**Hand-over after the visit to the museum group**

They run science museums and want a piano-playing robot for their halls: a life-size seated figure at a real baby grand, performing live. They expect to take ten a year. We need to come in at about €40,000 each, without piano and compressor.

Playing
- All 88 keys, any ten at once, 20 notes a second overall, 8 repeats a second on one key.
- A strike of 10 N on every key.
- Head, face and feet move with the music.

The piano (not to be altered; it rolls straight out for tuning)
- White keys at 23.5 mm pitch, 1,222 mm in all; tops 740 mm above the stage, 8 mm either way between halls.
- Black keys 12 mm higher, starting 48 mm behind the white fronts. Key dip 10 mm.
- Case 1,470 mm wide, underside 615 mm above the stage.

Room and supplies
- Nothing may stick out past the piano's sides, or more than 1,250 mm from the key fronts.
- 160 kg at most. We may anchor to the stage.
- 230 V, 240 W at most. The halls also have air at 6 bar, 150 L/min; using it is up to us.

Visitors and staff
- People will lean on a hand: 300 N, no damage.
- A finger caught under the chin or in the mouth gets 50 N at most, and comes free without power.
- Emergency stops to ISO 13850, within reach at the keyboard and behind the figure.
- Hall staff do daily checks without tools and must not be able to touch mains.
- One technician renews a worn playing part within an hour, piano in place.

Our side: the usual exhibit workshop, with joinery, metalwork, machining, plastics, mould-making, printing, paint and electronics benches, and outside suppliers for cutting, casting, moulding, plating and upholstery.

The designer's answer:

**Who plays: the hands or something else?**

Ten keys at once, anywhere over 1,222 mm, rules out the figure's own hands. Two hands reach two clusters, and two fast arms with ten driven fingers would eat the €40,000. So I split the job. A fixed bank has one finger to each key, and the figure sits behind it and acts. Its arms and legs are posed once and clamped. Only head, jaw, brows and feet are driven.

For the fingers I weigh solenoids against air. A solenoid that gives 10 N over a 10 mm dip takes some tens of watts, so ten held keys would use the whole 240 W. A pilot valve takes 0.35 W, or 31 W for all 88, and the halls have air. Air wins.

**Fitting 88 cylinders over 1,222 mm**

The average spacing is 1,222 / 88 = 13.9 mm, and a 10 mm bore pin cylinder has a 15 mm body. One row won't fit, so I use two: white keys above, black keys below. They lie level in one upright aluminium plate, and each pulls the tail of a bell crank.

The pull area is π/4 × (10² − 4²) = 66 mm². At 0.48 MPa that is 31.7 N, and I allow 4 N each for return spring and seal, which leaves 23.7 N. The white tail is 51 mm long and the tip is 78 mm ahead of the pivot at first touch: 23.7 × 51 / 78 = 15.5 N. The tip also slides on the key. With friction of 0.5 at 63 mm below the pivot, 11.0 N is left. The lower row has a 107 mm tail, so it would hit harder. Its own regulator holds it at 0.37 MPa, which gives 11.9 N after friction, at the bottom of the key.

The pistons travel about 9 and 11 mm of their 15. The down stop is the cylinder's end buffer, so each clevis is set to end its stroke as its key bottoms. That is 88 adjustments, but no finger hammers a key bed.

As the finger swings, its tip slides about 8 mm on a white key and 4 mm on a black one. A hard tip would mark the keys, so tips are TPU on barbed tangs and pull off when worn. At 880 a year they justify a small injection mould. The fingers are 3 mm laser-cut aluminium, each on an acetal bush that is also the spacer to its neighbour.

One long shaft would mean stripping the bank for one bush. I cut it into eight: six carry an octave of twelve fingers and the two end ones carry eight. The hangers stand between E and F and between B and C, where there is no black key, so the longest span is 94 mm. They are open at the top and the tails' slots are open at the bottom. For an inner octave, three keepers with six M3 screws come off and it lifts straight out.

**Holding the bank while the piano leaves**

Two stainless steel posts carry the bank. They stand under the piano, which leaves the stage beside the figure's feet clear, and a level crank of 249 mm takes them there, below its case: that run's top is at 567 mm, under the 615 mm underside. The piano rolls away over them. Each post stands on a threaded cone that moves it 10 mm up or 15 mm down, for the halls' different key heights.

The leaning visitor decides the strength here. Each wrist lies in a slot of the bank's rear rail with an aluminium angle under it, so 300 N goes into the posts and never into a cylinder. At the lip's end that is 300 × 21 mm on 64 × 4 mm: 37 MPa. The nearer post takes 219 N of it, plus about 100 N of bank: 320 N × 0.249 m = 80 N m. On the root of its M24 stem, some 1,000 mm³, that is 80 MPa, and 420 stainless steel yields at some 345 MPa even when annealed.

**A figure that holds still**

Limbs are aluminium tubes between turned and milled joints, which keeps the mass down. Stop pins limit each setting and screws squeeze the joint after posing. The hip is the hard one. A leg of 13 kg with its centre about 450 mm out asks 57 N m. The M8 centre bolt at 24 N m gives about 15 kN, and I relieve the drum's face so that it grips only between radii of 29 and 34 mm. At a friction of 0.15 that holds 71 N m. The margin is thin, so the faces stay dry and a steel prop carries each ankle.

At ten a year no large injection mould pays. The head and limb covers are mostly printed in ABS, and the pelvis in PETG. The torso is too large to print sensibly, so its two halves are vacuum formed in ABS, with draft at the sides and rounded dimples for the screws. The pedestal is a welded steel frame with a rolled skin.

**A head that cannot bite**

A motor geared straight to the head would press a finger with all its torque. I let the motor only lift. A worm gear motor in the chest turns a crank, and the pushrod has a slot longer than the crank's whole throw. The head sinks by its own weight, and a hand can raise it at any time.

I estimate 3 kg with its centre 100 mm ahead of the axle: 3 N m. The motor gives 1.8 N m on a 12.5 mm crank, so 144 N in the rod. On the 46 mm lever, never more than about 25° off square, that is at least 6.0 N m. The chin's underside has a lever of at least 83 mm on the axle, so a finger there feels at most 3 / 0.083 = 36 N. Brows and jaw have hobby servos of 0.18 N m at stall, which is 4.5 N even 40 mm from the jaw's hinge.

The feet beat time with a 16 mm bore cylinder each, over 16°.

**What goes in the seat**

Valves, air set and boards fill the pedestal, and 88 finger tubes reach it in two bundles between the legs. A steel partition makes a mains bay at one end, behind a screwed panel. At the other end a push-to-open door shows only 24 V and air: gauge, filter bowl and shut-off. Head leads climb through the spine and the hollow neck, all on one side of the pushrod, with plugs in chest and head.

One stop button sits on the pedestal's back and one under the bank's bass end. Either drops a safety relay that cuts valves and drives and vents the air.

**Order of work**

The pedestal is welded, painted and fitted out first. Hip frame, chest and neck follow, then the torso's back, the head, the torso's front and the mouth. Limbs are built outward from the trunk, posed and clamped. The bank goes on its posts, the tubes are tested and bundled, and the piano rolls in last. Then cones and clevises are set.

**Check against the brief**

- 88 keys, any ten at once: met, one finger and one valve each.
- 10 N strike: not shown yet. I get 11.0 N white and 11.9 N black at the worst point of travel, but the white margin is only about a tenth and rests on assumed friction. Spring and seal forces and the tip's friction are to be tested. If they take more, the white tail must grow; its piston has 6 mm of stroke to spare.
- 8 repeats a second: open. If the seal really drags with 4 N, a 4 N spring has nothing left to lift the finger. The spring has to be sized against the measured drag before release, then the repeats are to be tested.
- 20 notes a second on 150 L/min: a note fills some 1.8 m of tube, about 0.11 L, so 132 L/min, and the feet add to that. To be tested.
- Head, face and feet: met; the head nods 30°. It cannot turn, because the ear blades hang close behind the shoulders.
- Piano unaltered, rolls out, height varies by 8 mm: met. The cones give 10 mm up and 15 mm down, and the resting tips clear the keys by 2.5 mm.
- Width: met, 1,310 mm of 1,470 mm. Depth: met, about 1,100 mm of 1,250 mm, to the rear stop button.
- 160 kg: I estimate 125 to 140 kg; to be weighed.
- 240 W: met; the 24 V loads add up to 3.75 A, or 90 W.
- 300 N on a hand: met, 80 MPa at the post stem.
- 50 N on a finger: 36 N at the chin by estimate; to be tested with the finished head. Whether the unpowered jaw opens by hand isn't shown; if its servo resists, it needs a slipping clutch.
- Emergency stops: both places fitted, but the rear button is only 420 mm above the stage, and ISO 13850 recommends 0.6 to 1.7 m. It must move to a higher bracket before release; the stopping function is to be tested.
- Daily checks without mains: met, the door opens by a push, and mains lies behind the partition and a panel with four screws.
- Playing part within an hour: to be timed. An end octave also needs its end plate taken off.
- €40,000: not costed. Clamped limbs, catalogue cylinders and printed shells serve it.

Weak spots I accept: the sliding tips wear, and the hips need their props.

One I don't accept: the feet can pinch. A foot's cylinder pushes 96 N on a lever of up to 92 mm, some 44 N at the toe and more near the ankle. Safe feet are therefore missed. Before the model below is released for building, each foot needs a fixed guard that keeps fingers out from under the sole and away from the ankle. The model doesn't have these guards yet. Their shape has to be worked out: each must close in the sole, the gap between heel and ankle fork, and the cylinder above the instep, and still leave the toe its swing of almost 60 mm. The openings must pass the shin and two air tubes but no child's finger. The guard must also go on after the leg is posed, and come off only with a tool.

design.py (build123d, millimetres) builds the pieces and their assembly, and ends with product, the parts list, where each made piece names the folder of its shop programs. Its other words: bodies: what moves as one, the first standing still; joins: how the copies of a body hold; joints: a tree, each at 0 in the pose drawn; stops: copies that meet at the end of a range; loops: pins that close a linkage; followers: pushed along until they touch; cables: drawn only; order: each copy with the way it comes from, and how far; show: about six seconds of the product at work; stands: false if it is held, hung or bolted down; mounted: what a wall, door or bench holds; yearly: how many are made in a year; spec: the ratings, loads, sizes and flows of such a product; drives: what moves each axis; tools: tool points with their payload. Part 1 of 5:

FILE: design.py
"""Seated piano-playing exhibit robot: a posed figure with a moving head and feet, behind a bank of 88 air-driven fingers."""
import math
from collections import defaultdict, namedtuple
from contextlib import contextmanager

from build123d import *


def polar(r, angle, about=(0, 0)):
    return about[0] + r * math.cos(math.radians(angle)), about[1] + r * math.sin(math.radians(angle))


def ring(r, count, start=0):
    return [polar(r, start + 360 * k / count) for k in range(count)]


def grid(x, y, about=(0, 0)):
    return [(about[0] + i * x, about[1] + j * y) for i in ((-1, 1) if x else (0,)) for j in ((-1, 1) if y else (0,))]


# Pedestal: a stadium in plan
SEAT_X, SEAT_R, SEAT_STRAIGHT, SEAT_Z = -48, 300, 250, 512
PLINTH_R, PLINTH_H, PLINTH_T, PLINTH_GAP = 250, 58, 2, 170
FLOOR_T, TOP_T, SKIN_T = 2.5, 2.5, 1.2
EDGE_BREAK = 0.3  # on the cut edges that a hand or a tube meets
FLOOR_Z, FRAME_Z = PLINTH_H + FLOOR_T, SEAT_Z - TOP_T
DOOR_ANGLE, DOOR_Z, DOOR_GAP = 52, (PLINTH_H + 22, FRAME_Z - 22), 2  # angle to each side of the near end's middle
HINGE_D, HINGE_L, HINGE_Z = 10, 25, (150, 420)
PANEL_LUG, LUG_HOLE, LUG_ANGLE = (5, 12, 40), 31, 45  # of the service panel at the far end
FRAME, FRAME_WALL, FRAME_X, FRAME_Y = 40, 2, 220, 215
TIE_W, OUTRIGGER_END, SPINE_BOSS = 20, 525, (20, 42)  # ties and outriggers carry the ends of the top
RIM_W, RIM_T, TOP_STUDS = 22, 2.5, [polar(286, angle - 90) for angle in (-80, -25, 25, 80)]
PARTITION_T, PARTITION_WAY = 1, (-20, 300)  # x and z of the leads' grommet
SEAT_ANCHORS = grid(70, 0, (SEAT_X, -470)) + grid(170, 0, (SEAT_X, 395))  # four M8: two inside the door, two beside the ends of the DIN rail
ANCHOR_TUBE = (20, 5)  # diameter and wall
TRAY_X, TRAY, TRAY_T, BUFFER_H = -160, (135, 190), 3, 15
BUFFERS = grid(70, 181, (TRAY_X, 0))
ISLANDS = [(TRAY_X + x, y) for y in (-88, 88) for x in (96, 32, -32, -96)]
STATIONS, VALVE_PITCH, ISLAND_HOLES = 12, 10.5, grid(0, 77)
BOARD, BOARD_T, BOARD_HOLES, STANDOFF_H = (112, 84), 1.6, grid(51, 37), 10
VALVE_BOARDS, CONTROL_BOARD = [(SEAT_X + x, -312) for x in (190, 66, -66, -190)], (SEAT_X, -425)
DIN_RAIL, DIN_HOLES, DIN_HALF = (SEAT_X, 425), grid(138, 0), 145
FUSE_W, BRANCHES = 6.2, {"Player": 1, "Logic": 1, "Valve": 2, "Drive": 3.15}  # the 24 V branches, and their time-lag fuses in A
AIR_SET, AIR_SET_HOLES, AIR_SET_H, AIR_BOWL, DRAIN_HOLE = (-180, -402), grid(60, 32), 190, (20, 0), 10  # just inside the door
REGULATOR, REGULATOR_HOLES, REGULATOR_H = (80, -410), grid(26, 0), 100  # for the black fingers, just inside the door
CATCH_H, CATCH_HOLES, CATCH_AXIS, CATCH_NOSE = 20, grid(0, 17.5), 10, 26  # push latch: its standoffs, its plunger's height and reach when shut
STRIKE_T, STRIKE_W, STRIKE_FOOT, STRIKE_L, STRIKE_BEND = 2, 16, 16, 20, 45
EARTH_STUDS = {"inlet": (-312, 265), "supply": (-150, 320), "panel": (-210, 340), "top": (-250, 330), "door": (-305, -320), "bank": (0, 160)}  # one lead to a screw
CLINCH_HOLE, LASHINGS = 5.4, [(105, -113), (105, 183)]

# Trunk
SPINE, SPINE_WALL, SPINE_FOOT, SPINE_FOOT_T, SPINE_BOLTS = 60, 3, 160, 6, grid(60, 60)
WIRE_HOLE, GROMMET_HOLE = 40, 30
WAIST_Z, WAIST_H, WAIST_D, WAIST_SEAT, WAIST_TURN = 670, 31, 182, 3, 10
FLANGE_D, FLANGE_T, FLANGE_CIRCLE = 170, 6, 69
CHEST_Z, CHEST_X, CHEST_HALF, CHEST_LIP, CHEST_T = (850, 1030), (-55, 35), 124, 154, 5
CHEST_SCREWS = grid(28, 145, (-10, 0))
GUSSET_H, GUSSET_TIP, GUSSET_T, GUSSET_HORN = 60, 12, 3, (4, 5.5)  # a horn at each end, so wide and high, is welded round the frame's bend
BEAM_D, BEAM_WALL = 40, 3
BEAM_SEAT, BEAM_VENT = 37, (6, 16)  # the hole for a beam's spigot; its vent's diameter, and distance from the outer end
JOURNAL_D, JOURNAL_L, STUB_FACE, STUB_BACK, STUB_PIN, STUB_SCREWS = 30, 20, 6, 11, 25, grid(42, 0)
STUB_DOWEL, STOP_GROOVE = 6, (6.2, 7)  # the stub axle's pin; width and depth of its groove
RETAINER_D, RETAINER_T, RETAINER_PLAY = 36, 3, 0.2  # keeps an arm on its stub while it is posed
WALL, SEAM = 3, 0.3  # of all shells and covers, and half the gap between the pelvis halves
TORSO_SEAM = 0.7  # half the gap between the formed torso halves: they seat on their stays before their rims can meet
PELVIS_HALF, PELVIS_Z = 162, (SEAT_Z + 1, 680)
# Shell rows: height, back, front, half width, fullness
PELVIS = [(505, -100, 100, 165, 3), (535, -117, 117, 180, 3), (590, -124, 124, 186, 3), (640, -123, 123, 178, 2.9), (668, -116, 116, 158, 2.7), (686, -100, 100, 132, 2.5)]
TORSO = [(-30, -76, 80, 84, 2.1), (10, -92, 110, 110, 2.2), (60, -105, 131, 144, 2.4), (135, -120, 144, 184, 2.6), (215, -121, 151, 222, 2.9), (275, -109, 137, 244, 3.1), (330, -91, 113, 242, 3), (372, -73, 88, 216, 2.8), (405, -52, 62, 168, 2.6), (432, -24, 30, 95, 2.3)]
TORSO_AT, TORSO_LEAN, TORSO_HALF, TORSO_TOP, DRAFT, SEAM_TAPER = (3, 0, 705), 8, 216, 424, 0.05, 0.0003
ROOF_SLOPE, SLEEVE_D, SLEEVE_LIP = (0.2, 0.42), 90, 4
BREATHERS = [((-45, 182, 128), (0.3, -0.85, 0.43), 5), ((115, 86, 69), (-0.8, -0.48, 0.36), 4)]  # of the back and the front: mouth, way and diameter
EDGE_R, DIMPLE_R, RUN_OUT = 8, 5, 12
STAY, STAYS = 10, {"Lower": (35, 62, -98, 119), "Upper": (129, 215, -109, 121)}  # y, z, back and front in the torso's frame

# Limbs: lengths between axes, angles above level
SHOULDER, ARM_Y, SHOULDER_FACE = (-20, 993), 290, 212
UPPER_ARM, UPPER_ARM_ANGLE, FOREARM, FOREARM_ANGLE = 335, -43, 311, 3
HIP, LEG_Y, HIP_FACE = (0, 580), 222, 165
THIGH, THIGH_ANGLE, SHIN, SHIN_ANGLE = 445, 7.5, 563, -73
PITCH_RANGE, SPREAD_RANGE, ELBOW_RANGE, WRIST_RANGE, HIP_RANGE, KNEE_RANGE = (-30, 3), (-2, 30), (-45, 0), (-15, 15), (-8, 1), (-15, 0)  # shoulders and hips go past the pose, so that wrists and props always find their seats
ARM_ROD, LEG_ROD, ROD_WALL, SOCKET_FLOOR, SLIP, GROOVE_OVER = 30, 40, 5, 3, 0.1, 1.5
Knuckle = namedtuple("Knuckle", "r root waist neck half tongue cap height circle screw spigot pilot bolt well pin stop")
LARGE = Knuckle(41, 46, 20, 27, 34, 19, 76, 13, 28, 4, 26, 18, 8, (20, 6), 4, 19)  # shoulders and knees
SMALL = Knuckle(32, 35, 17, 22, 25, 13, 60, 10, 22, 3, 20, 13, 6, (16, 4), 6, 22)  # elbows
WRIST = Knuckle(14, 24, 0, 10, 15, 6, 0, 0, 0, 0, 0, 6.1, 6, (16, 4), 3, 11)
ANKLE = Knuckle(50, 47, 0, 0, 40, 28.2, 84, 14, 32, 6, 24, 0, 10, None, 0, 0)
CAP_FLOOR, CAP_CLOCK, DIAGONALS, FLANKS, EIGHTHS = 3, 22.5, (45, 135, 225, 315), (90, 270), range(0, 360, 45)
# Collars: radius, far end from the axis, angles and distances of the cross screws, their length
Collar = namedtuple("Collar", "r end angles rows screw")
SHOULDER_COLLAR = Collar(43, 78, (0,), (56, 69), 30)
ELBOW_FORK, ELBOW_TONGUE = Collar(34, 80, DIAGONALS, (64,), 25), Collar(35, 68, (0, 180), (48,), 25)
WRIST_COLLAR = Collar(24, 76, DIAGONALS, (61,), 16)
KNEE_FORK, KNEE_TONGUE = Collar(43, 85, DIAGONALS, (61, 75), 30), Collar(42, 80, EIGHTHS, (55, 67), 30)
THIGH_COLLAR, CALF_COLLAR = Collar(62, 100, (90,), (83,), 40), Collar(31, 328, EIGHTHS, (311, 319), 10)
SHIN_BLOCK = Collar(29, 146, FLANKS, (88, 132), 16)
SHOULDER_FLAT, THIGH_FLAT = 39, 55
HIP_D, HIP_L, HIP_BORE, HIP_CIRCLE, HIP_CAP_H, HIP_DISH = 132, 91, 80, 49, 17, (54, 1.5)
HIP_RELIEF_D, HIP_RELIEF = 58, 0.5  # the drum grips on the rim of the stub axle's face alone
# Covers: from, to, radii there, crown radius, half gap, corner, screw places, rod
Cover = namedtuple("Cover", "z0 z1 r0 r1 crown gap corner screws rod")
ARM_COVER = Cover(80, 254, 51, 38, 1500, 5, 20, (120, 220), ARM_ROD)
THIGH_COVER = Cover(106, 354, 61, 49, 3000, 6, 20, (150, 310), LEG_ROD)
COVER_FLOOR = 6  # under the screws' heads
FOREARM_SCREWS, FOREARM_END, FOREARM_SCOOP, CALF = (118, 200), 235, (34, 110), (74, 305)
SLEEVE_CLOCK, ELBOW_GROOVE, WRIST_STEP = 125, (39.5, 1), (18, 36)  # the sleeve screws' angle from below; the groove's place and depth; the step's radius and end
ANKLE_TOP, ANKLE_D, ANKLE_SCREWS = 76, 116, grid(21, 21)
FOOT_HALF, SOLE, INSTEP_HALF, INSTEP_SCREWS = 48, (-80, -66), 25, grid(30, 13, (32, 0))
FOOT = [(-112, SOLE[0], 14), (122, SOLE[0], 40), (201, -7, 3), (192, 2, 3), (116, SOLE[1], 30), (-58, SOLE[1], 50), (-80, 38, 5), (-104, 38, 8)]
TOE_POSE, LUG_HALF, BRACKET_HALF, BRACKET_WEB, CLIP_PLAY, FLUTE = {"right": 3, "left": -11}, 2.85, 12, 12, 0.3, 2
TOE_FLUTE = ((157, -38), 54, 42)  # middle, length and slope
RAM_PIVOT, RAM_EYE, RAM_TAIL, RAM_PIN, RAM_STROKE = (-62, -92), (124, -36), 85, 67, 25  # ISO 6432, 16 x 25; the clevis is set so that the heel stops 2 above the stage
PROP_W, PROP_T, PROP_SOLE, PROP_OVER, ANKLE_PIN_HALF = 30, 3, 60, 27, 74

# Head: x along the eyes
HEAD_AT, HEAD_ANGLE, NOD_RANGE = (-30, 0, 1241), 18, (-27, 3)
DRUM_R, DRUM_HALF, EAR_Y, EAR_T, DOME_R, DOME_H = 62, 162, 163, 5, 61, 34
EAR_HUB_D, EAR_HUB_L, EAR_SPIGOT, EAR_CIRCLE, DOME_GAP = 44, 18, 20, 16.5, 0.2  # under the dome
EAR_KEY, EAR_KEY_Z, KEYWAY = (4, 14), 8, (2.5, 1.8)  # DIN 6885 A 4 x 4 x 14; its middle in the hub; depth in axle and hub
EYE_Y, BARREL_R, BARREL_X, BARREL_BACK, THROAT_R, EYE_BACK, EYE_SCREW = 85, 61, (70, 266), 8, 50, 186, 195
BROW_PIVOT, BROW_LIFT, FIN_HALF, FIN_SLOT = (152, 42), 25, 2.5, (140, 3)
JAW_PIVOT, JAW_DROP, JAW_RANGE, JAW_ARM, JAW_HUB_D, CHIN_HALF = (93, -75), 13, (-4, 8), (29, 36), 60, 17
JAW_LEAD = (-21, 4)  # y and z of its socket in the drum
SERVO_SPOTS = {"right brow": (-EYE_Y, 0), "left brow": (EYE_Y, 0), "jaw": JAW_LEAD}
LEAD_SOCKET, LEAD_PLUG, PLUG_DEPTH = (10.5, 4, 18), (8, 2.6, 14), 9  # three-pin servo connectors: wide, thick and long
HOLDER, HOLDER_AT, HOLDER_PITCH, HOLDER_SCREWS = (36, 14, 22), (0, -60), 12, grid(23, 0)  # for the sockets in the chest
NECK_D, NECK_BORE, NECK_FORK, NECK_SLOT, NECK_SCREWS, NECK_L = 60, 35, (22, 32), (6, 49.5), ring(23.5, 4), HEAD_AT[2] - CHEST_Z[1] - CHEST_T
GUARD_R, GUARD_HALF, GUARD_ANGLE, GUARD_SCREWS = (56, 58), 38, 63, ring(34.4, 2, 32)  # covers the neck's opening from inside over the whole nod
NECK_FLANGE, AXLE_TUBE = (38, -41, -34), (16, 1.5)  # radius, underside and top; the spacers' diameter and wall
AXLE_D, AXLE_FLATS, NOD_BEARING, NOD_BEARING_Y = 12, 10, (28, 8), 153  # 6001-2RS
ROCKER, ROCKER_ANGLE, NOD_CRANK, CRANK_ANGLE, NOD_MOTOR_DROP = 46, 12, 12.5, 41, 265  # a whole turn of the crank swings the head by 32
CRANK_H, LEVER_L, LINK_W, LINK_T, LINK_PLAY = 10, 20, (16, 11), 4, 0.5
LINK_SLOT = (2 * NOD_CRANK + 1, 6.05)  # lost motion, more than the crank's whole throw, and width
MOTOR_PLATE_Y = LINK_T / 2 + LINK_PLAY + CRANK_H + 1
MOTOR_HOLES, SENSOR_OFFSET = grid(24, 15, (-11, 0)), 30  # worm gear motor 58 x 40
SERVO_HOLES, SERVO_COLLAR, SERVO_LEAD = grid(13.9, 0, (-5.3, 0)), 10.8, (6.1, 0, -11)  # 13 g servo
HORN_TOP, HORN_HUB, HORN_W, HORN_REACH, HORN_SEAT, HORN_ANGLE = 14.8, 7, 5, 18, 2.5, 50

# Finger bank; a finger is drawn about its pivot
KEY_PITCH, KEY_Z, KEY_X, KEY_DIP, SHARP_H, SHARP_X, KEY_PIVOT = 23.5, 740, 712, 10, 12, 48, 250
SHARPS = {1: 2.3, 3: -2.3, 6: 3.4, 8: 0, 10: -3.4}  # keyboard to DIN 8995: how far each black key lies toward the bass from the line between its white keys
SHARP_W, NOTE_NAMES, MIDDLE_NOTES = 11, "C Cs D Ds E F Fs G Gs A As B".split(), ("C4", "Cs4")
PIVOT, PIVOT_D, FINGER_T, BUSH_D, BUSH_L = (656, 803), 6, 3, 10, 11.6
BUSHES = {0: "Finger bush", SHARPS[1]: "C sharp bush", SHARPS[6]: "F sharp bush"}  # by the finger's offset in them; turned round, they serve D sharp and A sharp
# Rows: lever of the tail, place of the tip, the pressure in MPa at which both strike alike, and their manifolds
Finger = namedtuple("Finger", "name tail tip pressure islands")
WHITE, BLACK = Finger("White", 51, (80, -53), 0.48, (0, 1, 2, 5, 4)), Finger("Black", 107, (122, -41), 0.37, (3, 7, 6))
TAIL_X, TAIL_W, HEEL_X, TIP_R, TIP_L, TIP_ANGLE, TANG = -8, 12, -50, 7.5, 22, 50, (8, 24)
NOSE, FINGER_STROKE, CLEVIS_PIN, CLEVIS_L, BUSH_SEAT = (12, 1.25), 15, 4, 24, 3.15  # ISO 6432, 10 x 15, with a clevis DIN 71752 G4 x 16
FINGER_BORE, FINGER_ROD, ROD_END, ROD_THREAD, CLEVIS_THREAD = 10, 4, 32, 16, 8  # the rod's end lies that far from the shoulder when it is fully in
SPRING_N, SEAL_N = 4, 4  # what return spring and friction take off the piston's pull
NOSE_HOLE, NOSE_WEB, NUT_CHANNEL = 12.2, 6, 26  # the nose nuts lie in a channel, wide enough for their socket
PLATE_X, PLATE_Z, BANK_HALF, END_T, END_SPACER, END_ROWS = (590, 602), (664, 812), 615.5, 6, 10, (791, 805)
COVER_X, COVER_T, COVER_HALF, RAIL, RAIL_HALF, NOTCH = 548, 8, 652, (16, 25), 609.5, (9, 16)
REST, REST_L, REST_Z, REST_SCREWS = (25, 50, 4), 64, 760, grid(23, 0, (0, 34))  # angle under each wrist: legs and wall, length, underside, screws along it and up
HANGER_Z, HANGER_ROWS, HANGER_DOWEL, HANGER_NOSE, LEDGE, FELT_T = 784, (789, 806), 797.5, 11.5, (12, 8), 3
KEEPER_T, KEEPER_NIP, KEEPER_SCREWS, SHAFT_GAP = 4, 0.03, grid(7, 0), 0.5
RIB, RIB_SCREW, RIB_PAIR = (25, 32, 45), (573, 774), (-8, 8)  # deep, wide and high; x of the cover's screws and z of the plate's
RIBS = [KEY_PITCH * k for k in (-25, -15.5, -5.5, 5.5, 15.5, 25)]
LEDGE_SCREWS = [KEY_PITCH * k for k in (-23, -13, -4, 4, 13, 23)]
RAIL_SCREWS = [KEY_PITCH * k for k in (-25, -14, -5.5, 5.5, 14, 25)]
POST_D, POST_WALL, POST_BEND, POST_TOP, POST_BASE, POST_RUN, POST_END = 38, 2.5, 57, (570, 630), (800, 535), 548, 128
PLUG_T, PLUG_SCREWS, FLANGE_CAP_D, ANCHORS = 4, ring(11, 4), 96, ring(30, 4, 45)
STEM, STEM_Z, POST_FLANGE_T, CONE_Z, CONE_H = (24, 1.5), (32, 128), 7, 78, 30  # thread, and where it runs: the cone jacks the post 10 up and 15 down
STEM_FLAT, STEM_SCREWS = (10, 66), (87, 112)  # the flat's distance from the axis and its lower end; heights of the set screws that bear on it
BANK_STOP, BANK_STOP_ROWS, BRACKET_T = (615, 640), (672, 690), 3  # second stop button, under the bass end
TUBE_D, BUNDLE_D, POST_TIE_Z = 6, 49, (79, 316)
BANK_EARTH = (3 * KEY_PITCH, 673)
PORT = (-24, -19)  # the cylinder's push-in elbow, from the plate and its axis

# ---------------------------------------------------------------- features

UP = (Align.CENTER, Align.CENTER, Align.MIN)
CUT = Mode.SUBTRACT
PITCH = {2: 0.4, 3: 0.5, 4: 0.7, 5: 0.8, 6: 1, 8: 1.25, 10: 1.5}  # ISO metric coarse
CLEAR = {2: 2.4, 3: 3.4, 4: 4.5, 5: 5.5, 6: 6.6, 8: 9, 10: 11}  # ISO 273, medium
HEAD = {2: 3.8, 3: 5.5, 4: 7, 5: 8.5, 6: 10, 8: 13, 10: 16}  # ISO 4762
KEY = {2: 1.5, 3: 2.5, 4: 3, 5: 4, 6: 5, 8: 6, 10: 8}  # ISO 4762
NUT = {3: (5.5, 2.4), 4: (7, 3.2), 6: (10, 5.2), 8: (13, 6.8)}  # ISO 4032: across flats, high
SUNK = 2.24  # ISO 10642: head over thread
Bore = namedtuple("Bore", "at along d depth kind through pitch counter sink")
BORES, TURNED = [], []  # hole chart and lathe profiles of the piece last built


def outline(points, plane=Plane.XY):
    """A closed outline through (u, v); a third number rounds that corner."""
    with BuildSketch(plane) as sketch:
        with BuildLine():
            Polyline(*[p[:2] for p in points], close=True)
        make_face()
        for u, v, radius in [p for p in points if len(p) == 3]:
            fillet(sketch.vertices().sort_by_distance((u, v, 0))[0], radius)
    return sketch.sketch


def plan(points, z0, z1, mode=Mode.ADD):
    """An outline in (x, y), from z0 to z1."""
    extrude(outline(points, Plane.XY.offset(z0)), z1 - z0, dir=(0, 0, 1), mode=mode)


def side(points, y0, y1, mode=Mode.ADD):
    """An outline in (x, z), from y0 to y1."""
    extrude(outline(points, Plane.XZ.offset(-y0)), y1 - y0, dir=(0, 1, 0), mode=mode)


def oblong(u0, u1, v0, v1, r=0):
    return [(u, v, r) if r else (u, v) for u, v in ((u0, v0), (u1, v0), (u1, v1), (u0, v1))]


def block(x0, x1, y0, y1, z0, z1, mode=Mode.ADD):
    with Locations(((x0 + x1) / 2, (y0 + y1) / 2, (z0 + z1) / 2)):
        Box(abs(x1 - x0), abs(y1 - y0), abs(z1 - z0), mode=mode)


def boss(d, length, at=(0, 0, 0), along=(0, 0, 1), mode=Mode.ADD):
    with Locations(Plane(at, z_dir=along)):
        Cylinder(d / 2, length, align=UP, mode=mode)


def hexagon(flats, z0, z1, mode=Mode.ADD):
    plan(ring(flats / math.sqrt(3), 6), z0, z1, mode)


def half_section(profile, plane):
    """A closed profile (radius, height) about the plane's z; a third number is the radius of the arc that ends there."""
    with BuildSketch(Plane(plane.origin, plane.x_dir, -plane.y_dir)) as sketch:
        with BuildLine():
            for a, b in zip(profile, [*profile[1:], profile[0]]):
                RadiusArc(a[:2], b[:2], -b[2]) if len(b) == 3 else Line(a[:2], b)
        make_face()
    return sketch.sketch


def turned(profile, plane=Plane.XY, mode=Mode.ADD):
    TURNED.append(profile)
    revolve(half_section(profile, plane), Axis(plane.origin, plane.z_dir), mode=mode)


def drill(spots, along, d, depth, kind="drill", through=True, pitch=None, counter=None, sink=0):
    """Holes from the spots: "drill", "size" (never left to the laser), "ream" or "tap"; counter is a counterbore (diameter, depth), sink a countersink's diameter."""
    pitch = pitch or (PITCH[d] if kind == "tap" else 0)
    mouth = [(counter[0] / 2, 0), (counter[0] / 2, counter[1]), (d / 2, counter[1])] if counter else [(sink / 2, 0), (d / 2, (sink - d) / 2)] if sink else [(d / 2, 0)]
    core = round(d - pitch, 1) / 2
    floor = [(0, depth)] if through else [(core, depth), (core, depth + 3 * pitch), (0, depth + 3 * pitch + 0.6 * core)] if pitch else [(0, depth + 0.3 * d)]
    tool, tools = Solid.revolve(Face(Wire.make_polygon(flank([(0, 0), *mouth, (d / 2, depth), *floor], 0))), 360, Axis.Z), []
    for spot in spots:
        plane = Plane(spot, z_dir=along)
        tools.append(plane * tool)
        BORES.append(Bore(tuple(plane.origin), tuple(plane.z_dir), d, depth, kind, through, pitch, counter, sink))
    add(tools, mode=CUT)


def break_edges(t):
    """Chamfers both sides of each cut face of a sheet that is t thick."""
    cut = [face for face in faces() if any(math.isclose(edge.length, t, rel_tol=0.01) for edge in face.edges())]
    chamfer([edge for face in cut for edge in face.edges() if not math.isclose(edge.length, t, rel_tol=0.01)], EDGE_BREAK)


def level(points, z):
    return [(x, y, z) for x, y in points]


def flank(points, y):
    return [(x, y, z) for x, z in points]


def radial(r, angles, heights, *args, **kwargs):
    """Holes toward the z axis from the radius r."""
    for angle in angles:
        drill([(*polar(r, angle), z) for z in heights], (*polar(-1, angle), 0), *args, **kwargs)


def arc_groove(plane, r, start, sweep, width, depth):
    with BuildSketch(plane) as sketch:
        with BuildLine(mode=Mode.PRIVATE) as path:
            CenterArc((0, 0), r, start, sweep)
        SlotArc(path.wire(), width)
    extrude(sketch.sketch, depth, dir=-plane.z_dir, mode=CUT)


def girth(z, back, front, half, n):
    """Points round a level section, widest at x = 0; n is 2 for an ellipse, more for a fuller one."""
    points = []
    for c, s in ring(1, 32):
        k = (abs(c) ** n + abs(s) ** n) ** (-1 / n)
        points.append(Vector((front + back) / 2 * c**4 + (front - back) / 2 * c * k, half * s * k * (1 - 0.03 * c * c), z))
    return points


def even(rows, count=16):
    """Rows at even steps, on curves that pass through the given ones and never overshoot them."""
    steps = [math.hypot(b[0] - a[0], max(abs(v - u) for u, v in zip(a[1:4], b[1:4]))) for a, b in zip(rows, rows[1:])]
    rates = [[(v - u) / h for u, v in zip(a, b)] for a, b, h in zip(rows, rows[1:], steps)]
    slopes = [rates[0], *([2 * p * q / (p + q) if p * q > 0 else 0 for p, q in zip(a, b)] for a, b in zip(rates, rates[1:])), rates[-1]]
    out = []
    for i in range(count):
        s, k = i * sum(steps) / (count - 1), 0
        while k < len(steps) - 1 and s > steps[k]:
            s, k = s - steps[k], k + 1
        t, h = s / steps[k], steps[k]
        out.append([(1 + 2 * t) * (1 - t) ** 2 * a + t * (1 - t) ** 2 * h * p + t * t * (3 - 2 * t) * b + t * t * (t - 1) * h * q for a, b, p, q in zip(rows[k], rows[k + 1], slopes[k], slopes[k + 1])])
    return out


def lofted(rows, facing, wall=0):
    """A smooth solid through the rows, a little over the half that faces that angle; with a wall, the room inside it."""
    net, wires = [girth(*row) for row in even(rows)], []
    for i, points in enumerate(net):
        below, above, moved = net[max(i - 1, 0)], net[min(i + 1, len(net) - 1)], []
        for j in range(facing * 32 // 360 - 10, facing * 32 // 360 + 11):
            out = (points[j + 1] - points[j - 1]).cross(above[j] - below[j]).normalized()
            p = points[j] - Vector(out.X, out.Y, out.Z if 0 < i < len(net) - 1 else 0) * wall
            moved.append(Vector(p.X, p.Y * (1 - SEAM_TAPER * polar(p.X, facing)[0]), p.Z))
        wires.append(Wire([Edge.make_spline(moved, parameters=list(range(len(moved)))), Edge.make_line(moved[-1], moved[0])]))
    return Solid.make_loft(wires)


def along_y(y):
    """A plane whose z is the piece's y, and whose x is the piece's z."""
    return Plane((0, y, 0), (0, 0, 1), (0, 1, 0))


def tube(d, wall, z0, z1):
    turned([(d / 2 - wall, z0), (d / 2, z0), (d / 2, z1), (d / 2 - wall, z1)])


def square_tube(size, wall, length, width=None):
    x, y = size / 2, (width or size) / 2
    with BuildPart() as part:
        plan(oblong(-x, x, -y, y, 2 * wall), 0, length)
        plan(oblong(wall - x, x - wall, wall - y, y - wall, wall), 0, length, CUT)
    return part.part


# ---------------------------------------------------------------- pedestal


def stadium(r):
    with BuildSketch() as sketch:
        with Locations((SEAT_X, 0)):
            SlotCenterToCenter(2 * SEAT_STRAIGHT, 2 * r, rotation=90)
    return sketch.sketch


def horseshoe(r, t, legs, z0, z1):
    """Rolled sheet: half a circle toward -y, with two straight legs."""
    with BuildSketch(Plane.XY.offset(z0)) as sketch:
        with Locations((0, legs)):
            SlotCenterToCenter(2 * legs, 2 * r, rotation=90)
            SlotCenterToCenter(2 * legs, 2 * (r - t), rotation=90, mode=CUT)
            Rectangle(3 * r, 3 * r, align=(Align.CENTER, Align.MIN), mode=CUT)
    extrude(sketch.sketch, z1 - z0)


def doorway(gap, low, high, mode):
    angle = DOOR_ANGLE - math.degrees(gap / SEAT_R)
    plan([(0, 0), polar(2 * SEAT_R, -90 - angle), polar(2 * SEAT_R, -90 + angle)], low + gap, high - gap, mode)


def make_plinth():
    with BuildPart() as part:
        horseshoe(PLINTH_R, PLINTH_T, SEAT_STRAIGHT - PLINTH_GAP, 0, PLINTH_H)
    return part.part


def make_anchor_sleeve():
    """Stands on the stage under an anchor's head, and takes its preload off the floor plate"""
    with BuildPart() as part:
        tube(*ANCHOR_TUBE, 0, PLINTH_H)
    return part.part


def make_door_jamb():
    with BuildPart() as part:
        horseshoe(SEAT_R, SKIN_T, SEAT_STRAIGHT, PLINTH_H, FRAME_Z)
        doorway(0, 0, SEAT_Z, CUT)
        block(-SEAT_R, 0, -SEAT_R, SEAT_R, 0, SEAT_Z, CUT)
        break_edges(SKIN_T)
    return part.part


def make_door_sill():
    """Below the door and above it; the welds are ground flush."""
    with BuildPart() as part:
        horseshoe(SEAT_R, SKIN_T, SEAT_STRAIGHT, PLINTH_H, FRAME_Z)
        doorway(0, 0, DOOR_Z[0], Mode.INTERSECT)
        break_edges(SKIN_T)
    return part.part


# Rear panel: distance from the seam, height, cut-out
STOP_BUTTON, RESET_BUTTON, AIR_INLET, MAINS_INLET = (80, 420, 22.4), (80, 335, 16.4), (60, 200, 21), (225, 200, (27.8, 47.8))
INLET_SCREWS = (-20, 20)
JAMB_HOLES = [STOP_BUTTON, RESET_BUTTON, AIR_INLET, *[(MAINS_INLET[0] + y, MAINS_INLET[1], CLEAR[3]) for y in INLET_SCREWS]]
PANEL_ANGLES, PANEL_ROWS = (-90 - LUG_ANGLE, -90 + LUG_ANGLE), (FLOOR_Z + LUG_HOLE, FRAME_Z - FLOOR_T - LUG_HOLE)


def make_service_jamb():
    with BuildPart() as part:
        add(make_door_jamb())
        for y, z, d in JAMB_HOLES:
            boss(d, 2 * SKIN_T, (SEAT_R, SEAT_STRAIGHT - y, z), (-1, 0, 0), CUT)
        with Locations((SEAT_R, SEAT_STRAIGHT - MAINS_INLET[0], MAINS_INLET[1])):
            Box(4 * SKIN_T, *MAINS_INLET[2], mode=CUT)  # IEC 60320 C14 module with switch and fuse
    return part.part


def make_door():
    with BuildPart() as part:
        horseshoe(SEAT_R, SKIN_T, SEAT_STRAIGHT, PLINTH_H, FRAME_Z)
        doorway(DOOR_GAP, *DOOR_Z, Mode.INTERSECT)
        break_edges(SKIN_T)
    return part.part


def make_door_strike():
    """Welded inside the door's free edge; its tongue stands square to the door's travel, and takes the latch's plunger"""
    t, heel = STRIKE_T, (0, -STRIKE_FOOT / 2)
    tip = polar(STRIKE_L, 270 - STRIKE_BEND, heel)
    throat = (-t, heel[1] + t * math.tan(math.radians(STRIKE_BEND / 2)))
    with BuildPart() as part:
        plan([(0, STRIKE_FOOT / 2), (*heel, 2 * t), tip, polar(t, 180 - STRIKE_BEND, tip), (*throat, t), (-t, STRIKE_FOOT / 2)], -STRIKE_W / 2, STRIKE_W / 2)
    return part.part


def make_service_panel():
    """The only way into the mains bay; it takes a hexagon key to open"""
    with BuildPart() as part:
        add(make_door())
        radial(SEAT_R, PANEL_ANGLES, PANEL_ROWS, 6.5, 2 * SKIN_T)
    return part.part


def make_panel_lug():
    t, w, h = PANEL_LUG
    with BuildPart() as part:
        block(-t, 0, -w / 2, w / 2, 0, h)
        drill([(0, 0, LUG_HOLE)], (-1, 0, 0), 5, t, "tap")
    return part.part


def shifted(points, about):
    return [(about[0] + x, about[1] + y) for x, y in points]


STRIKE = Pos(SEAT_X, -SEAT_STRAIGHT) * Rot(0, 0, STRIKE_BEND - 90) * Pos(SEAT_R - SKIN_T - 0.12, 0, FLOOR_Z + CATCH_H + CATCH_AXIS)
CATCH = STRIKE * Pos(0, -STRIKE_FOOT / 2, -CATCH_AXIS) * Rot(0, 0, -STRIKE_BEND) * Pos(-STRIKE_T - CATCH_NOSE, -STRIKE_L / 2)
CATCH_POSTS = [tuple((CATCH * Pos(*p)).position)[:2] for p in CATCH_HOLES]
BOARD_POSTS = [p for at in (*VALVE_BOARDS, CONTROL_BOARD) for p in shifted(BOARD_HOLES, at)]
CLINCH_NUTS = shifted(DIN_HOLES, DIN_RAIL) + shifted(AIR_SET_HOLES, AIR_SET) + shifted(REGULATOR_HOLES, REGULATOR) + [*EARTH_STUDS.values()] + BUFFERS


def make_floor_plate():
    with BuildPart() as part:
        extrude(stadium(SEAT_R - SKIN_T), FLOOR_T)
        plan(oblong(20, 175, -105, 175, 30), 0, FLOOR_T, CUT)  # way for the tube bundles and the cooling air
        plan(oblong(TRAY_X - 55, TRAY_X + 115, -150, 150, 30), 0, FLOOR_T, CUT)  # way for the valves' exhaust
        break_edges(FLOOR_T)
        drill(level(LASHINGS, FLOOR_T), (0, 0, -1), 7, FLOOR_T)
        drill(level(SEAT_ANCHORS, FLOOR_T), (0, 0, -1), CLEAR[8], FLOOR_T)
        drill(level(shifted([AIR_BOWL], AIR_SET), FLOOR_T), (0, 0, -1), 2 * DRAIN_HOLE, FLOOR_T)  # the air set's foot keeps the drain tube off this edge
        drill(level(BOARD_POSTS + CATCH_POSTS, FLOOR_T), (0, 0, -1), 3, FLOOR_T, "tap")
        drill(level(CLINCH_NUTS, FLOOR_T), (0, 0, -1), CLINCH_HOLE, FLOOR_T, "size")
    return part.part


def make_seat_top():
    with BuildPart() as part:
        extrude(stadium(SEAT_R), TOP_T)
        break_edges(TOP_T)
        boss(GROMMET_HOLE, TOP_T, mode=CUT)
        drill(level(SPINE_BOLTS, TOP_T), (0, 0, -1), CLEAR[10], TOP_T)
    return part.part


def make_top_rim():
    """Welded inside the wall's upper edge; the top's studs pass through it."""
    with BuildPart() as part:
        horseshoe(SEAT_R - SKIN_T, RIM_W, SEAT_STRAIGHT, 0, RIM_T)
        block(-2 * TIE_W, 2 * TIE_W, RIM_W / 2 - SEAT_R, SEAT_STRAIGHT - OUTRIGGER_END, 0, RIM_T)
        drill(level(TOP_STUDS, RIM_T), (0, 0, -1), 6, RIM_T)
    return part.part


def make_partition():
    """A bulkhead, stitch welded in: it shuts the mains bay off from the room behind the door"""
    x, high, rail = SEAT_R - SKIN_T - 1, FRAME_Z - FLOOR_Z - RIM_T - 0.5, FRAME / 2 + 1
    with BuildPart() as part:
        block(-x, x, 0, high, 0, PARTITION_T)
        for middle in (-FRAME_X, FRAME_X):
            block(middle - rail, middle + rail, FRAME_Z - FLOOR_Z - FRAME - 3, high, 0, PARTITION_T, CUT)
        boss(GROMMET_HOLE, PARTITION_T, (PARTITION_WAY[0] - SEAT_X, PARTITION_WAY[1] - FLOOR_Z, 0), mode=CUT)
    return part.part


def make_frame_upright():
    with BuildPart() as part:
        add(square_tube(FRAME, FRAME_WALL, FRAME_Z - FRAME - FLOOR_Z))
        drill([(0, FRAME / 2, FRAME)], (0, -1, 0), 3, FRAME_WALL)  # vent for welding
    return part.part


def make_frame_tie():
    return square_tube(FRAME, FRAME_WALL, 2 * FRAME_X - FRAME, TIE_W)


def make_frame_outrigger():
    return square_tube(FRAME, FRAME_WALL, OUTRIGGER_END - FRAME_Y - TIE_W / 2, TIE_W)


def make_spine_boss():
    """Welded into a bearer: the figure is bolted down from above alone."""
    d, length = SPINE_BOSS
    with BuildPart() as part:
        boss(d, length)
        drill([(0, 0, length)], (0, 0, -1), 10, 18, "tap", False, sink=11)
    return part.part


def make_frame_rail():
    return square_tube(FRAME, FRAME_WALL, 2 * FRAME_Y + FRAME + 10)


def make_frame_bearer():
    with BuildPart() as part:
        add(square_tube(FRAME, FRAME_WALL, 2 * FRAME_X - FRAME))
        for way, d in ((1, CLEAR[10]), (-1, SPINE_BOSS[0] + 0.5)):  # bolt holes above, seats for the bosses below
            drill([(-way * FRAME / 2, 0, x - SEAT_X + FRAME_X - FRAME / 2) for x, y in SPINE_BOLTS if y > 0], (way, 0, 0), d, FRAME_WALL)
    return part.part


def make_valve_tray():
    with BuildPart() as part:
        plan(oblong(TRAY_X - TRAY[0], TRAY_X + TRAY[0], -TRAY[1], TRAY[1], 10), 0, TRAY_T)
        drill(level(BUFFERS, TRAY_T), (0, 0, -1), CLEAR[5], TRAY_T)
        drill(level([p for at in ISLANDS for p in shifted(ISLAND_HOLES, at)], TRAY_T), (0, 0, -1), 3, TRAY_T, "tap")
    return part.part


# ---------------------------------------------------------------- trunk


def make_spine_foot():
    with BuildPart() as part:
        plan(oblong(-SPINE_FOOT / 2, SPINE_FOOT / 2, -SPINE_FOOT / 2, SPINE_FOOT / 2, 15), 0, SPINE_FOOT_T)
        boss(WIRE_HOLE, SPINE_FOOT_T, mode=CUT)
        drill(level(SPINE_BOLTS, SPINE_FOOT_T), (0, 0, -1), CLEAR[10], SPINE_FOOT_T)
    return part.part


LOWER_FLANGE_Z, UPPER_FLANGE_Z = WAIST_Z + WAIST_SEAT - FLANGE_T, WAIST_Z + WAIST_H - WAIST_SEAT


def make_lower_spine():
    with BuildPart() as part:
        add(square_tube(SPINE, SPINE_WALL, LOWER_FLANGE_Z - SEAT_Z - SPINE_FOOT_T))
        drill([(HIP[0], SPINE / 2, HIP[1] - SEAT_Z - SPINE_FOOT_T)], (0, -1, 0), BEAM_SEAT, SPINE)  # both hip beams' seats, in line
    return part.part


def make_upper_spine():
    return square_tube(SPINE, SPINE_WALL, CHEST_Z[0] - UPPER_FLANGE_Z - FLANGE_T)


def beam(root, face):
    """Its spigot centres it in the carrier's wall and its turned shoulder squares it; that end stays open, and a cross hole vents and drains the other."""
    r, bore, spigot, start, end = BEAM_D / 2, BEAM_D / 2 - BEAM_WALL, (BEAM_SEAT - SLIP) / 2, root - SPINE_WALL, face - STUB_BACK
    with BuildPart() as part:
        turned([(bore, start), (spigot - 0.5, start), (spigot, start + 0.5), (spigot, root), (r, root), (r, end), (bore, end)])
        radial(r, FLANKS, [end - BEAM_VENT[1]], BEAM_VENT[0], BEAM_WALL + 1)
    return part.part


def make_hip_beam():
    return beam(SPINE / 2, HIP_FACE)


def make_shoulder_beam():
    return beam(CHEST_HALF, SHOULDER_FACE)


def make_stub_axle():
    """Journal and friction face of a hip or shoulder, welded into the beam's end. It goes in any way round: the holes in its flange are made after welding."""
    plug, r = BEAM_D / 2 - BEAM_WALL - 0.2, JOURNAL_D / 2 - 0.04
    with BuildPart() as part:
        turned([(0, -21), (plug - 1, -21), (plug, -20), (plug, -STUB_BACK), (49, -STUB_BACK), (49, -STUB_FACE), (34, -STUB_FACE), (34, 0), (r, 0), (r, JOURNAL_L - 1), (r - 1, JOURNAL_L), (0, JOURNAL_L)])
        drill([(0, 0, JOURNAL_L)], (0, 0, -1), 8, 16, "tap", False)
        drill([(0, STUB_PIN, 0)], (0, 0, -1), STUB_DOWEL, STUB_BACK, "ream")
        drill(level(STUB_SCREWS, -STUB_FACE), (0, 0, -1), 4, STUB_BACK - STUB_FACE, "tap")
    return part.part


def make_lower_waist_flange():
    with BuildPart() as part:
        boss(FLANGE_D, FLANGE_T)
        boss(WIRE_HOLE, FLANGE_T, mode=CUT)
        drill(level(ring(FLANGE_CIRCLE, 4), FLANGE_T), (0, 0, -1), 6, FLANGE_T, "tap")
    return part.part


def make_upper_waist_flange():
    with BuildPart() as part:
        boss(FLANGE_D, FLANGE_T)
        boss(WIRE_HOLE, FLANGE_T, mode=CUT)
        for angle in range(0, 360, 90):
            arc_groove(Plane.XY.offset(FLANGE_T), FLANGE_CIRCLE, angle - WAIST_TURN, 2 * WAIST_TURN, CLEAR[6], FLANGE_T)
    return part.part


def make_waist_ring():
    r, seat, bore = WAIST_D / 2, FLANGE_D / 2 + 0.2, 76
    with BuildPart() as part:
        turned([(seat, 0), (r - 1, 0), (r, 1), (r, WAIST_H - 1), (r - 1, WAIST_H), (seat, WAIST_H), (seat, WAIST_H - WAIST_SEAT), (bore, WAIST_H - WAIST_SEAT), (bore, WAIST_SEAT), (seat, WAIST_SEAT)])
    return part.part


def make_pelvis_half():
    with BuildPart() as room:
        add(lofted(PELVIS, 90, WALL))
        block(-200, 200, -10, PELVIS_HALF - WALL, PELVIS_Z[0] - 2, PELVIS_Z[1] - WALL, Mode.INTERSECT)
    with BuildPart() as part:
        add(lofted(PELVIS, 90))
        block(-200, 200, SEAM, PELVIS_HALF, *PELVIS_Z, Mode.INTERSECT)
        add(room.part, mode=CUT)
        boss(WAIST_D + 1.5, 2 * WALL, (0, 0, PELVIS_Z[1]), (0, 0, -1), CUT)
        boss(70, 2 * WALL, (HIP[0], PELVIS_HALF, HIP[1]), (0, -1, 0), CUT)
        drill(flank(shifted(STUB_SCREWS, HIP), PELVIS_HALF), (0, -1, 0), CLEAR[4], WALL, sink=4 * SUNK)
    return part.part


TORSO_FRAME = Pos(TORSO_AT) * Rot(0, -TORSO_LEAN, 0)
ARMHOLE = tuple((TORSO_FRAME.inverse() * Pos(SHOULDER[0], 0, SHOULDER[1])).position)[::2]


def torso_body(way, wall, past=0):
    """The front (way 1) or back (-1) of the torso, solid: roofed, flat at the shoulders, with a lip round each and four screw dimples."""
    half, reach = TORSO_HALF - wall, 200
    slope = ROOF_SLOPE[way > 0]
    top = TORSO_TOP - wall * math.hypot(1, slope)
    r, lip = SLEEVE_D / 2 + WALL - wall, TORSO_HALF + SLEEVE_LIP + past
    with BuildPart() as part:
        add(lofted(TORSO, 90 - 90 * way, wall))
        plan([(-way * past, -half - DRAFT * past), (way * reach, DRAFT * reach - half), (way * reach, half - DRAFT * reach), (-way * past, half + DRAFT * past)], -20 - past, 500, Mode.INTERSECT)
        side([(-way * 20, top + 20 * slope), (way * reach, top - reach * slope), (way * reach, 500), (-way * 20, 500)], -300, 300, CUT)
        fillet(part.edges().filter_by(lambda e: e.center().Z > 100 and way * e.center().X > 1), EDGE_R - wall)
        with BuildSketch(Plane.XZ):
            with Locations(ARMHOLE):
                Circle(r)
            if way > 0:
                a, b = polar(r, 84, ARMHOLE), polar(r, -84, ARMHOLE)
                Polygon(b, a, polar(60, 174, a), polar(60, 186, b), align=None)
            with Locations((-way * (past + reach / 2), ARMHOLE[1])):
                Rectangle(reach, reach, mode=CUT)
        extrude(amount=lip, both=True)
        for y, z, *ends in STAYS.values():
            for hand in (-1, 1):
                with Locations(Plane((ends[way > 0] + way * (WALL - wall), hand * y, z), z_dir=(way, 0, 0))):
                    Cone(7 + 0.41 * wall, 37 + 0.41 * wall, 30, align=UP, mode=CUT)
        fillet(part.faces().filter_by(GeomType.CONE).edges().filter_by(GeomType.BSPLINE), DIMPLE_R - wall)
    return part.part


def torso_trim(way):
    """What the router takes off, seen along the draw, in (y, z): the waist and the neck opening."""
    return [[(-130, -40), (130, -40), (130, 0), (100, 0, 10), (66, -12 * way, 80), (-66, -12 * way, 80), (-100, 0, 10), (-130, 0)], oblong(-33, 33, 393 if way > 0 else 417, 450, 12 if way > 0 else 8.5)]


def torso_half(way):
    with BuildPart() as part:
        add(torso_body(way, 0))
        add(torso_body(way, WALL, RUN_OUT), mode=CUT)
        block(-TORSO_SEAM, TORSO_SEAM, -300, 300, -50, 500, CUT)
        for points in torso_trim(way):
            extrude(outline(points, Plane.YZ), 200, both=True, mode=CUT)
        drill([(ends[way > 0] + way * WALL, hand * y, z) for y, z, *ends in STAYS.values() for hand in (-1, 1)], (-way, 0, 0), 6, WALL)
        (x, y, z), (u, v, w), d = BREATHERS[way > 0]
        for hand in (-1, 1):
            drill([(x, hand * y, z)], (u, hand * v, w), d, 16)
    return part.part


def make_torso_front():
    return torso_half(1)


def make_torso_back():
    return torso_half(-1)


def stay(name):
    back, front = STAYS[name][2:]
    with BuildPart() as part:
        block(back, front, -STAY / 2, STAY / 2, -STAY / 2, STAY / 2)
        drill([(back, 0, 0)], (1, 0, 0), 5, 12, "tap", False)
        drill([(front, 0, 0)], (-1, 0, 0), 5, 12, "tap", False)
    return part.part


def make_lower_stay():
    return stay("Lower")


def make_upper_stay():
    return stay("Upper")

def make_chest_frame():
    """A top hat of sheet, upside down: it carries the shoulder beams and the neck plate."""
    (low, high), y, t = CHEST_Z, CHEST_HALF, CHEST_T
    half = [(y, low, 2 * t), (y, high - t, t), (CHEST_LIP, high - t), (CHEST_LIP, high), (y - t, high, 2 * t), (y - t, low + t, t)]
    with BuildPart() as part:
        extrude(outline(half + [(-p[0], *p[1:]) for p in half[::-1]], Plane.YZ.offset(CHEST_X[0])), CHEST_X[1] - CHEST_X[0], dir=(1, 0, 0))
        boss(GROMMET_HOLE, t, (0, 0, low), mode=CUT)
        drill(level(CHEST_SCREWS, high), (0, 0, -1), 5, t, "tap")
        drill(level(shifted(HOLDER_SCREWS, HOLDER_AT), low + t), (0, 0, -1), 4, t, "tap")
        for hand in (-1, 1):
            drill(flank([SHOULDER], hand * y), (0, -hand, 0), BEAM_SEAT, t, "size")
    return part.part


def make_chest_gusset():
    """One on the spine's front and one on its back flange the chest frame, and take the arms' moment off its floor"""
    end, horn = CHEST_HALF + GUSSET_HORN[0], GUSSET_HORN[1]
    half = [(CHEST_HALF - horn, 0), (CHEST_HALF, horn), (end, horn), (end, -GUSSET_TIP, 8), (SPINE / 2 - 2 * SPINE_WALL - GUSSET_T, -GUSSET_H, 10)]
    with BuildPart() as part:
        plan(half + [(-p[0], *p[1:]) for p in half[::-1]], 0, GUSSET_T)
    return part.part


def socket_window(place):
    """A lead's socket is glued in here, with its mouth at the place."""
    plane, (wide, thick, long) = Plane(place), LEAD_SOCKET
    extrude(outline(oblong(-wide / 2 - 0.15, wide / 2 + 0.15, -thick / 2 - 0.15, thick / 2 + 0.15), plane), long, dir=-plane.z_dir, mode=CUT)


CHEST_SOCKETS = [Location(Plane((k * HOLDER_PITCH, -HOLDER[1] / 2, HOLDER[2] / 2), (0, 0, 1), (0, -1, 0))) for k in (-1, 0, 1)]


def make_socket_holder():
    """The head's three leads are plugged in here, in the chest"""
    x, y, high = HOLDER[0] / 2, HOLDER[1] / 2, HOLDER[2]
    with BuildPart() as part:
        foot_flange(HOLDER_SCREWS[1][0] + 6, y, HOLDER_SCREWS, 4)
        block(-x, x, -y, y, 0, high)
        for place in CHEST_SOCKETS:
            socket_window(place)
    return part.part


# ---------------------------------------------------------------- limbs: z along the link, y along the hinge


def cheek(r, root, waist, y0, y1, blend=3.2):
    """A round head that tapers to its root at z = -root, and blends into the collar there."""
    touch = math.degrees(math.acos(r / math.hypot(waist, root)) - math.atan2(root, waist))
    foot = waist + blend / math.tan(math.radians(90 + touch) / 2) + 0.2
    half = [(foot, -root - 1), (foot, -root), (waist, -root), polar(r, touch)]
    with BuildSketch(Plane.XZ.offset(-y0)) as sketch:
        with BuildLine():
            Polyline(*[(-x, z) for x, z in half[::-1]], *half)
            ThreePointArc(polar(r, touch), (0, r), polar(r, 180 - touch))
        make_face()
        fillet([sketch.vertices().sort_by_distance((x, -root, 0))[0] for x in (-waist, waist)], blend)
    extrude(sketch.sketch, y1 - y0, dir=(0, 1, 0))


def socket(k, collar, rod, top=None):
    """A turned collar, bored for the rod."""
    r, end, bore, floor = collar.r, -collar.end, (rod + SLIP) / 2, -k.root - SOCKET_FLOOR
    turned([(0, floor), (bore, floor), (bore, end + 1), (bore + 1, end), (r - 1, end), (r, end + 1), *(top or [(r, -k.root)]), (0, -k.root)])


def cross_holes(collar, rod, r=None, way=-1):
    r = r or collar.r
    radial(r, collar.angles, [way * z for z in collar.rows], CLEAR[4], r - rod / 2 + 1, sink=4 * SUNK + 1)


def grooves(r, heights, flat):
    """Three turned grooves, which a flat on each side interrupts."""
    for z in heights:
        turned(oblong(r - 3, r + 1, z - 1.5, z + 1.5), mode=CUT)
    for hand in (-1, 1):
        block(hand * flat, hand * (r + 1), -r, r, min(heights) - 12, max(heights) + 12, CUT)


def cap_seats(k):
    for hand in (-1, 1):
        drill(flank(ring(k.circle, 8, CAP_CLOCK), hand * k.half), (0, -hand, 0), k.screw, k.half - k.tongue, "tap")
    drill([(0, k.half, 0)], (0, -1, 0), k.spigot, 2 * k.half, "ream")


def fork(k):
    cheek(k.r, k.root, k.waist, k.tongue + SLIP, k.half)
    cheek(k.r, k.root, k.waist, -k.half, -k.tongue - SLIP)
    cap_seats(k)
    drill([(0, k.half, -k.stop)], (0, -1, 0), k.pin, k.half - k.tongue, "ream")


def tongue(k, bend, swing):
    """The stop pin of the fork runs in the groove."""
    cheek(k.r, k.root, k.neck, -k.tongue, k.tongue, 6.5 if k.cap else 3.2)
    drill([(0, k.tongue, 0)], (0, -1, 0), k.pilot, 2 * k.tongue, "ream" if k.cap else "drill")
    arc_groove(along_y(k.tongue), k.stop, -bend - swing[1], swing[1] - swing[0], k.pin + 0.2, k.pin + GROOVE_OVER)


def cap_crown(k):
    r = k.cap / 2
    return [(r, 0), (r, k.height / 2 - 0.5), (0.45 * r, k.height - 2), (0.42 * r, k.height), (0, k.height)]


def cap_holes(k):
    drill(level(ring(k.circle, 8, CAP_CLOCK), k.height), (0, 0, -1), CLEAR[k.screw], k.height, counter=(HEAD[k.screw] + 1, k.height - CAP_FLOOR))


def clamp_cap(k):
    """Its spigot passes the fork's cheek and bears on the tongue, its pilot is the pivot; the centre bolt squeezes both caps on."""
    face, spigot, pilot = k.tongue - k.half, k.spigot / 2 - 0.03, k.pilot / 2 - 0.03
    with BuildPart() as part:
        turned([(0, face - 8), (pilot - 0.5, face - 8), (pilot, face - 7.5), (pilot, face), (spigot - 0.5, face), (spigot, face + 0.5), (spigot, 0), *cap_crown(k)])
        drill([(0, 0, k.height)], (0, 0, -1), CLEAR[k.bolt], k.height - face + 8, counter=k.well)
        cap_holes(k)
    return part.part


def make_large_cap():
    return clamp_cap(LARGE)


def make_elbow_cap():
    return clamp_cap(SMALL)


def make_ankle_cap():
    spigot = ANKLE.spigot / 2 - 0.03
    with BuildPart() as part:
        turned([(0, -10), (spigot - 0.5, -10), (spigot, -9.5), (spigot, 0), *cap_crown(ANKLE)])
        drill([(0, 0, ANKLE.height)], (0, 0, -1), ANKLE.bolt, ANKLE.height + 10, "ream")
        cap_holes(ANKLE)
    return part.part


SHOULDER_END, SET_SCREW_Z = ARM_Y - SHOULDER_FACE, -65
RETAINER_WELL = SHOULDER_END - LARGE.root - JOURNAL_L + RETAINER_PLAY


def make_shoulder_fork():
    r, end, bore = SHOULDER_COLLAR.r, -SHOULDER_END, JOURNAL_D / 2
    with BuildPart() as part:
        turned([(0, end + JOURNAL_L + 2), (bore, end + JOURNAL_L + 2), (bore, end + 1), (bore + 1, end), (r - 1, end), (r, end + 1), (r, -LARGE.root), (0, -LARGE.root)])
        boss(RETAINER_D + 1, RETAINER_WELL, (0, 0, -LARGE.root), (0, 0, -1), CUT)
        fork(LARGE)
        radial(r, FLANKS, [SET_SCREW_Z], 8, r - bore + 1, "tap", counter=(CLEAR[8], 12))
        for hand in (-1, 1):
            arc_groove(Plane((0, 0, end), (1, 0, 0), (0, 0, -1)), STUB_PIN, hand * (90 + UPPER_ARM_ANGLE - PITCH_RANGE[1]), hand * (PITCH_RANGE[1] - PITCH_RANGE[0]), *STOP_GROOVE)
    return part.part


def make_arm_retainer():
    return make_ring(CLEAR[8], RETAINER_D, RETAINER_T)


def make_shoulder_tongue():
    with BuildPart() as part:
        socket(LARGE, SHOULDER_COLLAR, ARM_ROD)
        grooves(SHOULDER_COLLAR.r, (-69, -62, -55), SHOULDER_FLAT)
        tongue(LARGE, -90, SPREAD_RANGE)
        cross_holes(SHOULDER_COLLAR, ARM_ROD, SHOULDER_FLAT)
    return part.part


def rim(k, r):
    return [(r, -k.root - 6), (r + 2, -k.root - 6), (r + 2, -k.root)]


def make_elbow_fork():
    with BuildPart() as part:
        socket(SMALL, ELBOW_FORK, ARM_ROD)
        fork(SMALL)
        cross_holes(ELBOW_FORK, ARM_ROD)
    return part.part


def make_elbow_tongue():
    r, (z, depth) = ELBOW_TONGUE.r, ELBOW_GROOVE
    with BuildPart() as part:
        socket(SMALL, ELBOW_TONGUE, ARM_ROD)
        turned(oblong(r - depth, r + 1, -z - 1.5, 1.5 - z), mode=CUT)
        tongue(SMALL, UPPER_ARM_ANGLE - FOREARM_ANGLE, ELBOW_RANGE)
        cross_holes(ELBOW_TONGUE, ARM_ROD)
    return part.part


def make_knee_fork():
    with BuildPart() as part:
        socket(LARGE, KNEE_FORK, LEG_ROD, rim(LARGE, KNEE_FORK.r))
        fork(LARGE)
        cross_holes(KNEE_FORK, LEG_ROD)
    return part.part


def make_knee_tongue():
    with BuildPart() as part:
        socket(LARGE, KNEE_TONGUE, LEG_ROD)
        tongue(LARGE, THIGH_ANGLE - SHIN_ANGLE, KNEE_RANGE)
        cross_holes(KNEE_TONGUE, LEG_ROD)
    return part.part


WRIST_FLOOR = 51


def make_wrist_tongue():
    r, end, bore, (step, edge) = WRIST_COLLAR.r, -WRIST_COLLAR.end, (ARM_ROD + SLIP) / 2, WRIST_STEP
    with BuildPart() as part:
        turned([(0, -WRIST_FLOOR), (bore, -WRIST_FLOOR), (bore, end + 1), (bore + 1, end), (r - 0.5, end), (r, end + 0.5), (r, -49), (r - 3, -46), (step, -46), (step, -edge), (15.5, -edge), (15.5, -WRIST.root), (0, -WRIST.root)])
        tongue(WRIST, 45, WRIST_RANGE)
        cross_holes(WRIST_COLLAR, ARM_ROD)
    return part.part


def make_wrist_block():
    """Its nose lies in a slot of the bank's rear rail."""
    k = WRIST
    with BuildPart() as part:
        side(oblong(-17, 17, -18, 19, 6), -k.half, k.half)
        block(-18, 18, -k.tongue - SLIP / 2, k.tongue + SLIP / 2, -19, k.r + 1, CUT)
        for hand in (-1, 1):
            drill([(0, hand * k.half, 0)], (0, -hand, 0), k.pilot, k.half - k.tongue, counter=k.well)
            drill(flank(ring(k.stop, 4, 45), hand * k.half), (0, -hand, 0), k.pin, k.half - k.tongue, "ream")
    return part.part


def rod(d, z0, z1, *patterns):
    with BuildPart() as part:
        tube(d, ROD_WALL, z0, z1)
        for angles, heights in patterns:
            radial(d / 2, angles, heights, 4, ROD_WALL + 1, "tap")
    return part.part


def far(collar, length):
    return collar.angles, [length - z for z in collar.rows]


def make_upper_arm_rod():
    return rod(ARM_ROD, LARGE.root + SOCKET_FLOOR, UPPER_ARM - SMALL.root - SOCKET_FLOOR, (FLANKS, SHOULDER_COLLAR.rows), ((0, 180), ARM_COVER.screws), far(ELBOW_FORK, UPPER_ARM))


def make_forearm_rod():
    return rod(ARM_ROD, SMALL.root + SOCKET_FLOOR, FOREARM - WRIST_FLOOR, (ELBOW_TONGUE.angles, ELBOW_TONGUE.rows), ((-SLEEVE_CLOCK, SLEEVE_CLOCK), FOREARM_SCREWS), far(WRIST_COLLAR, FOREARM))


def make_thigh_rod():
    with BuildPart() as part:
        add(rod(LEG_ROD, HIP_CIRCLE - 13, THIGH - LARGE.root - SOCKET_FLOOR, (FLANKS, THIGH_COLLAR.rows), ((0, 180), THIGH_COVER.screws), far(KNEE_FORK, THIGH)))
        drill([(0, LEG_ROD / 2, HIP_CIRCLE)], (0, -1, 0), 8.4, LEG_ROD)  # one of the hip cap's screws is its cross bolt
    return part.part


def make_shin_rod():
    return rod(LEG_ROD, LARGE.root + SOCKET_FLOOR, SHIN - ANKLE_TOP + 8, (KNEE_TONGUE.angles, KNEE_TONGUE.rows), far(SHIN_BLOCK, SHIN))


def limb_cover(c):
    """Half a crowned cone on two standoffs; the rod shows between a pair."""
    with BuildPart() as room:
        turned([(0, c.z0), (c.r0 - WALL, c.z0), (c.r1 - WALL, c.z1, c.crown), (0, c.z1)])
        for z in c.screws:
            boss(16, c.r0, (0, 0, z), (-1, 0, 0), CUT)
        boss(c.rod, c.z1 - c.z0, (0, 0, c.z0))
    with BuildPart() as part:
        turned([(0, c.z0), (c.r0, c.z0), (c.r1, c.z1, c.crown), (0, c.z1)])
        add(room.part, mode=CUT)
        side([(-c.gap, c.z0, c.corner), (-80, c.z0), (-80, c.z1), (-c.gap, c.z1, c.corner)], -80, 80, Mode.INTERSECT)
        radial(c.r0, (180,), c.screws, CLEAR[4], c.r0, counter=(8, c.r0 - c.rod / 2 - COVER_FLOOR))
    return part.part


def make_upper_arm_cover():
    return limb_cover(ARM_COVER)


def make_thigh_cover():
    return limb_cover(THIGH_COVER)
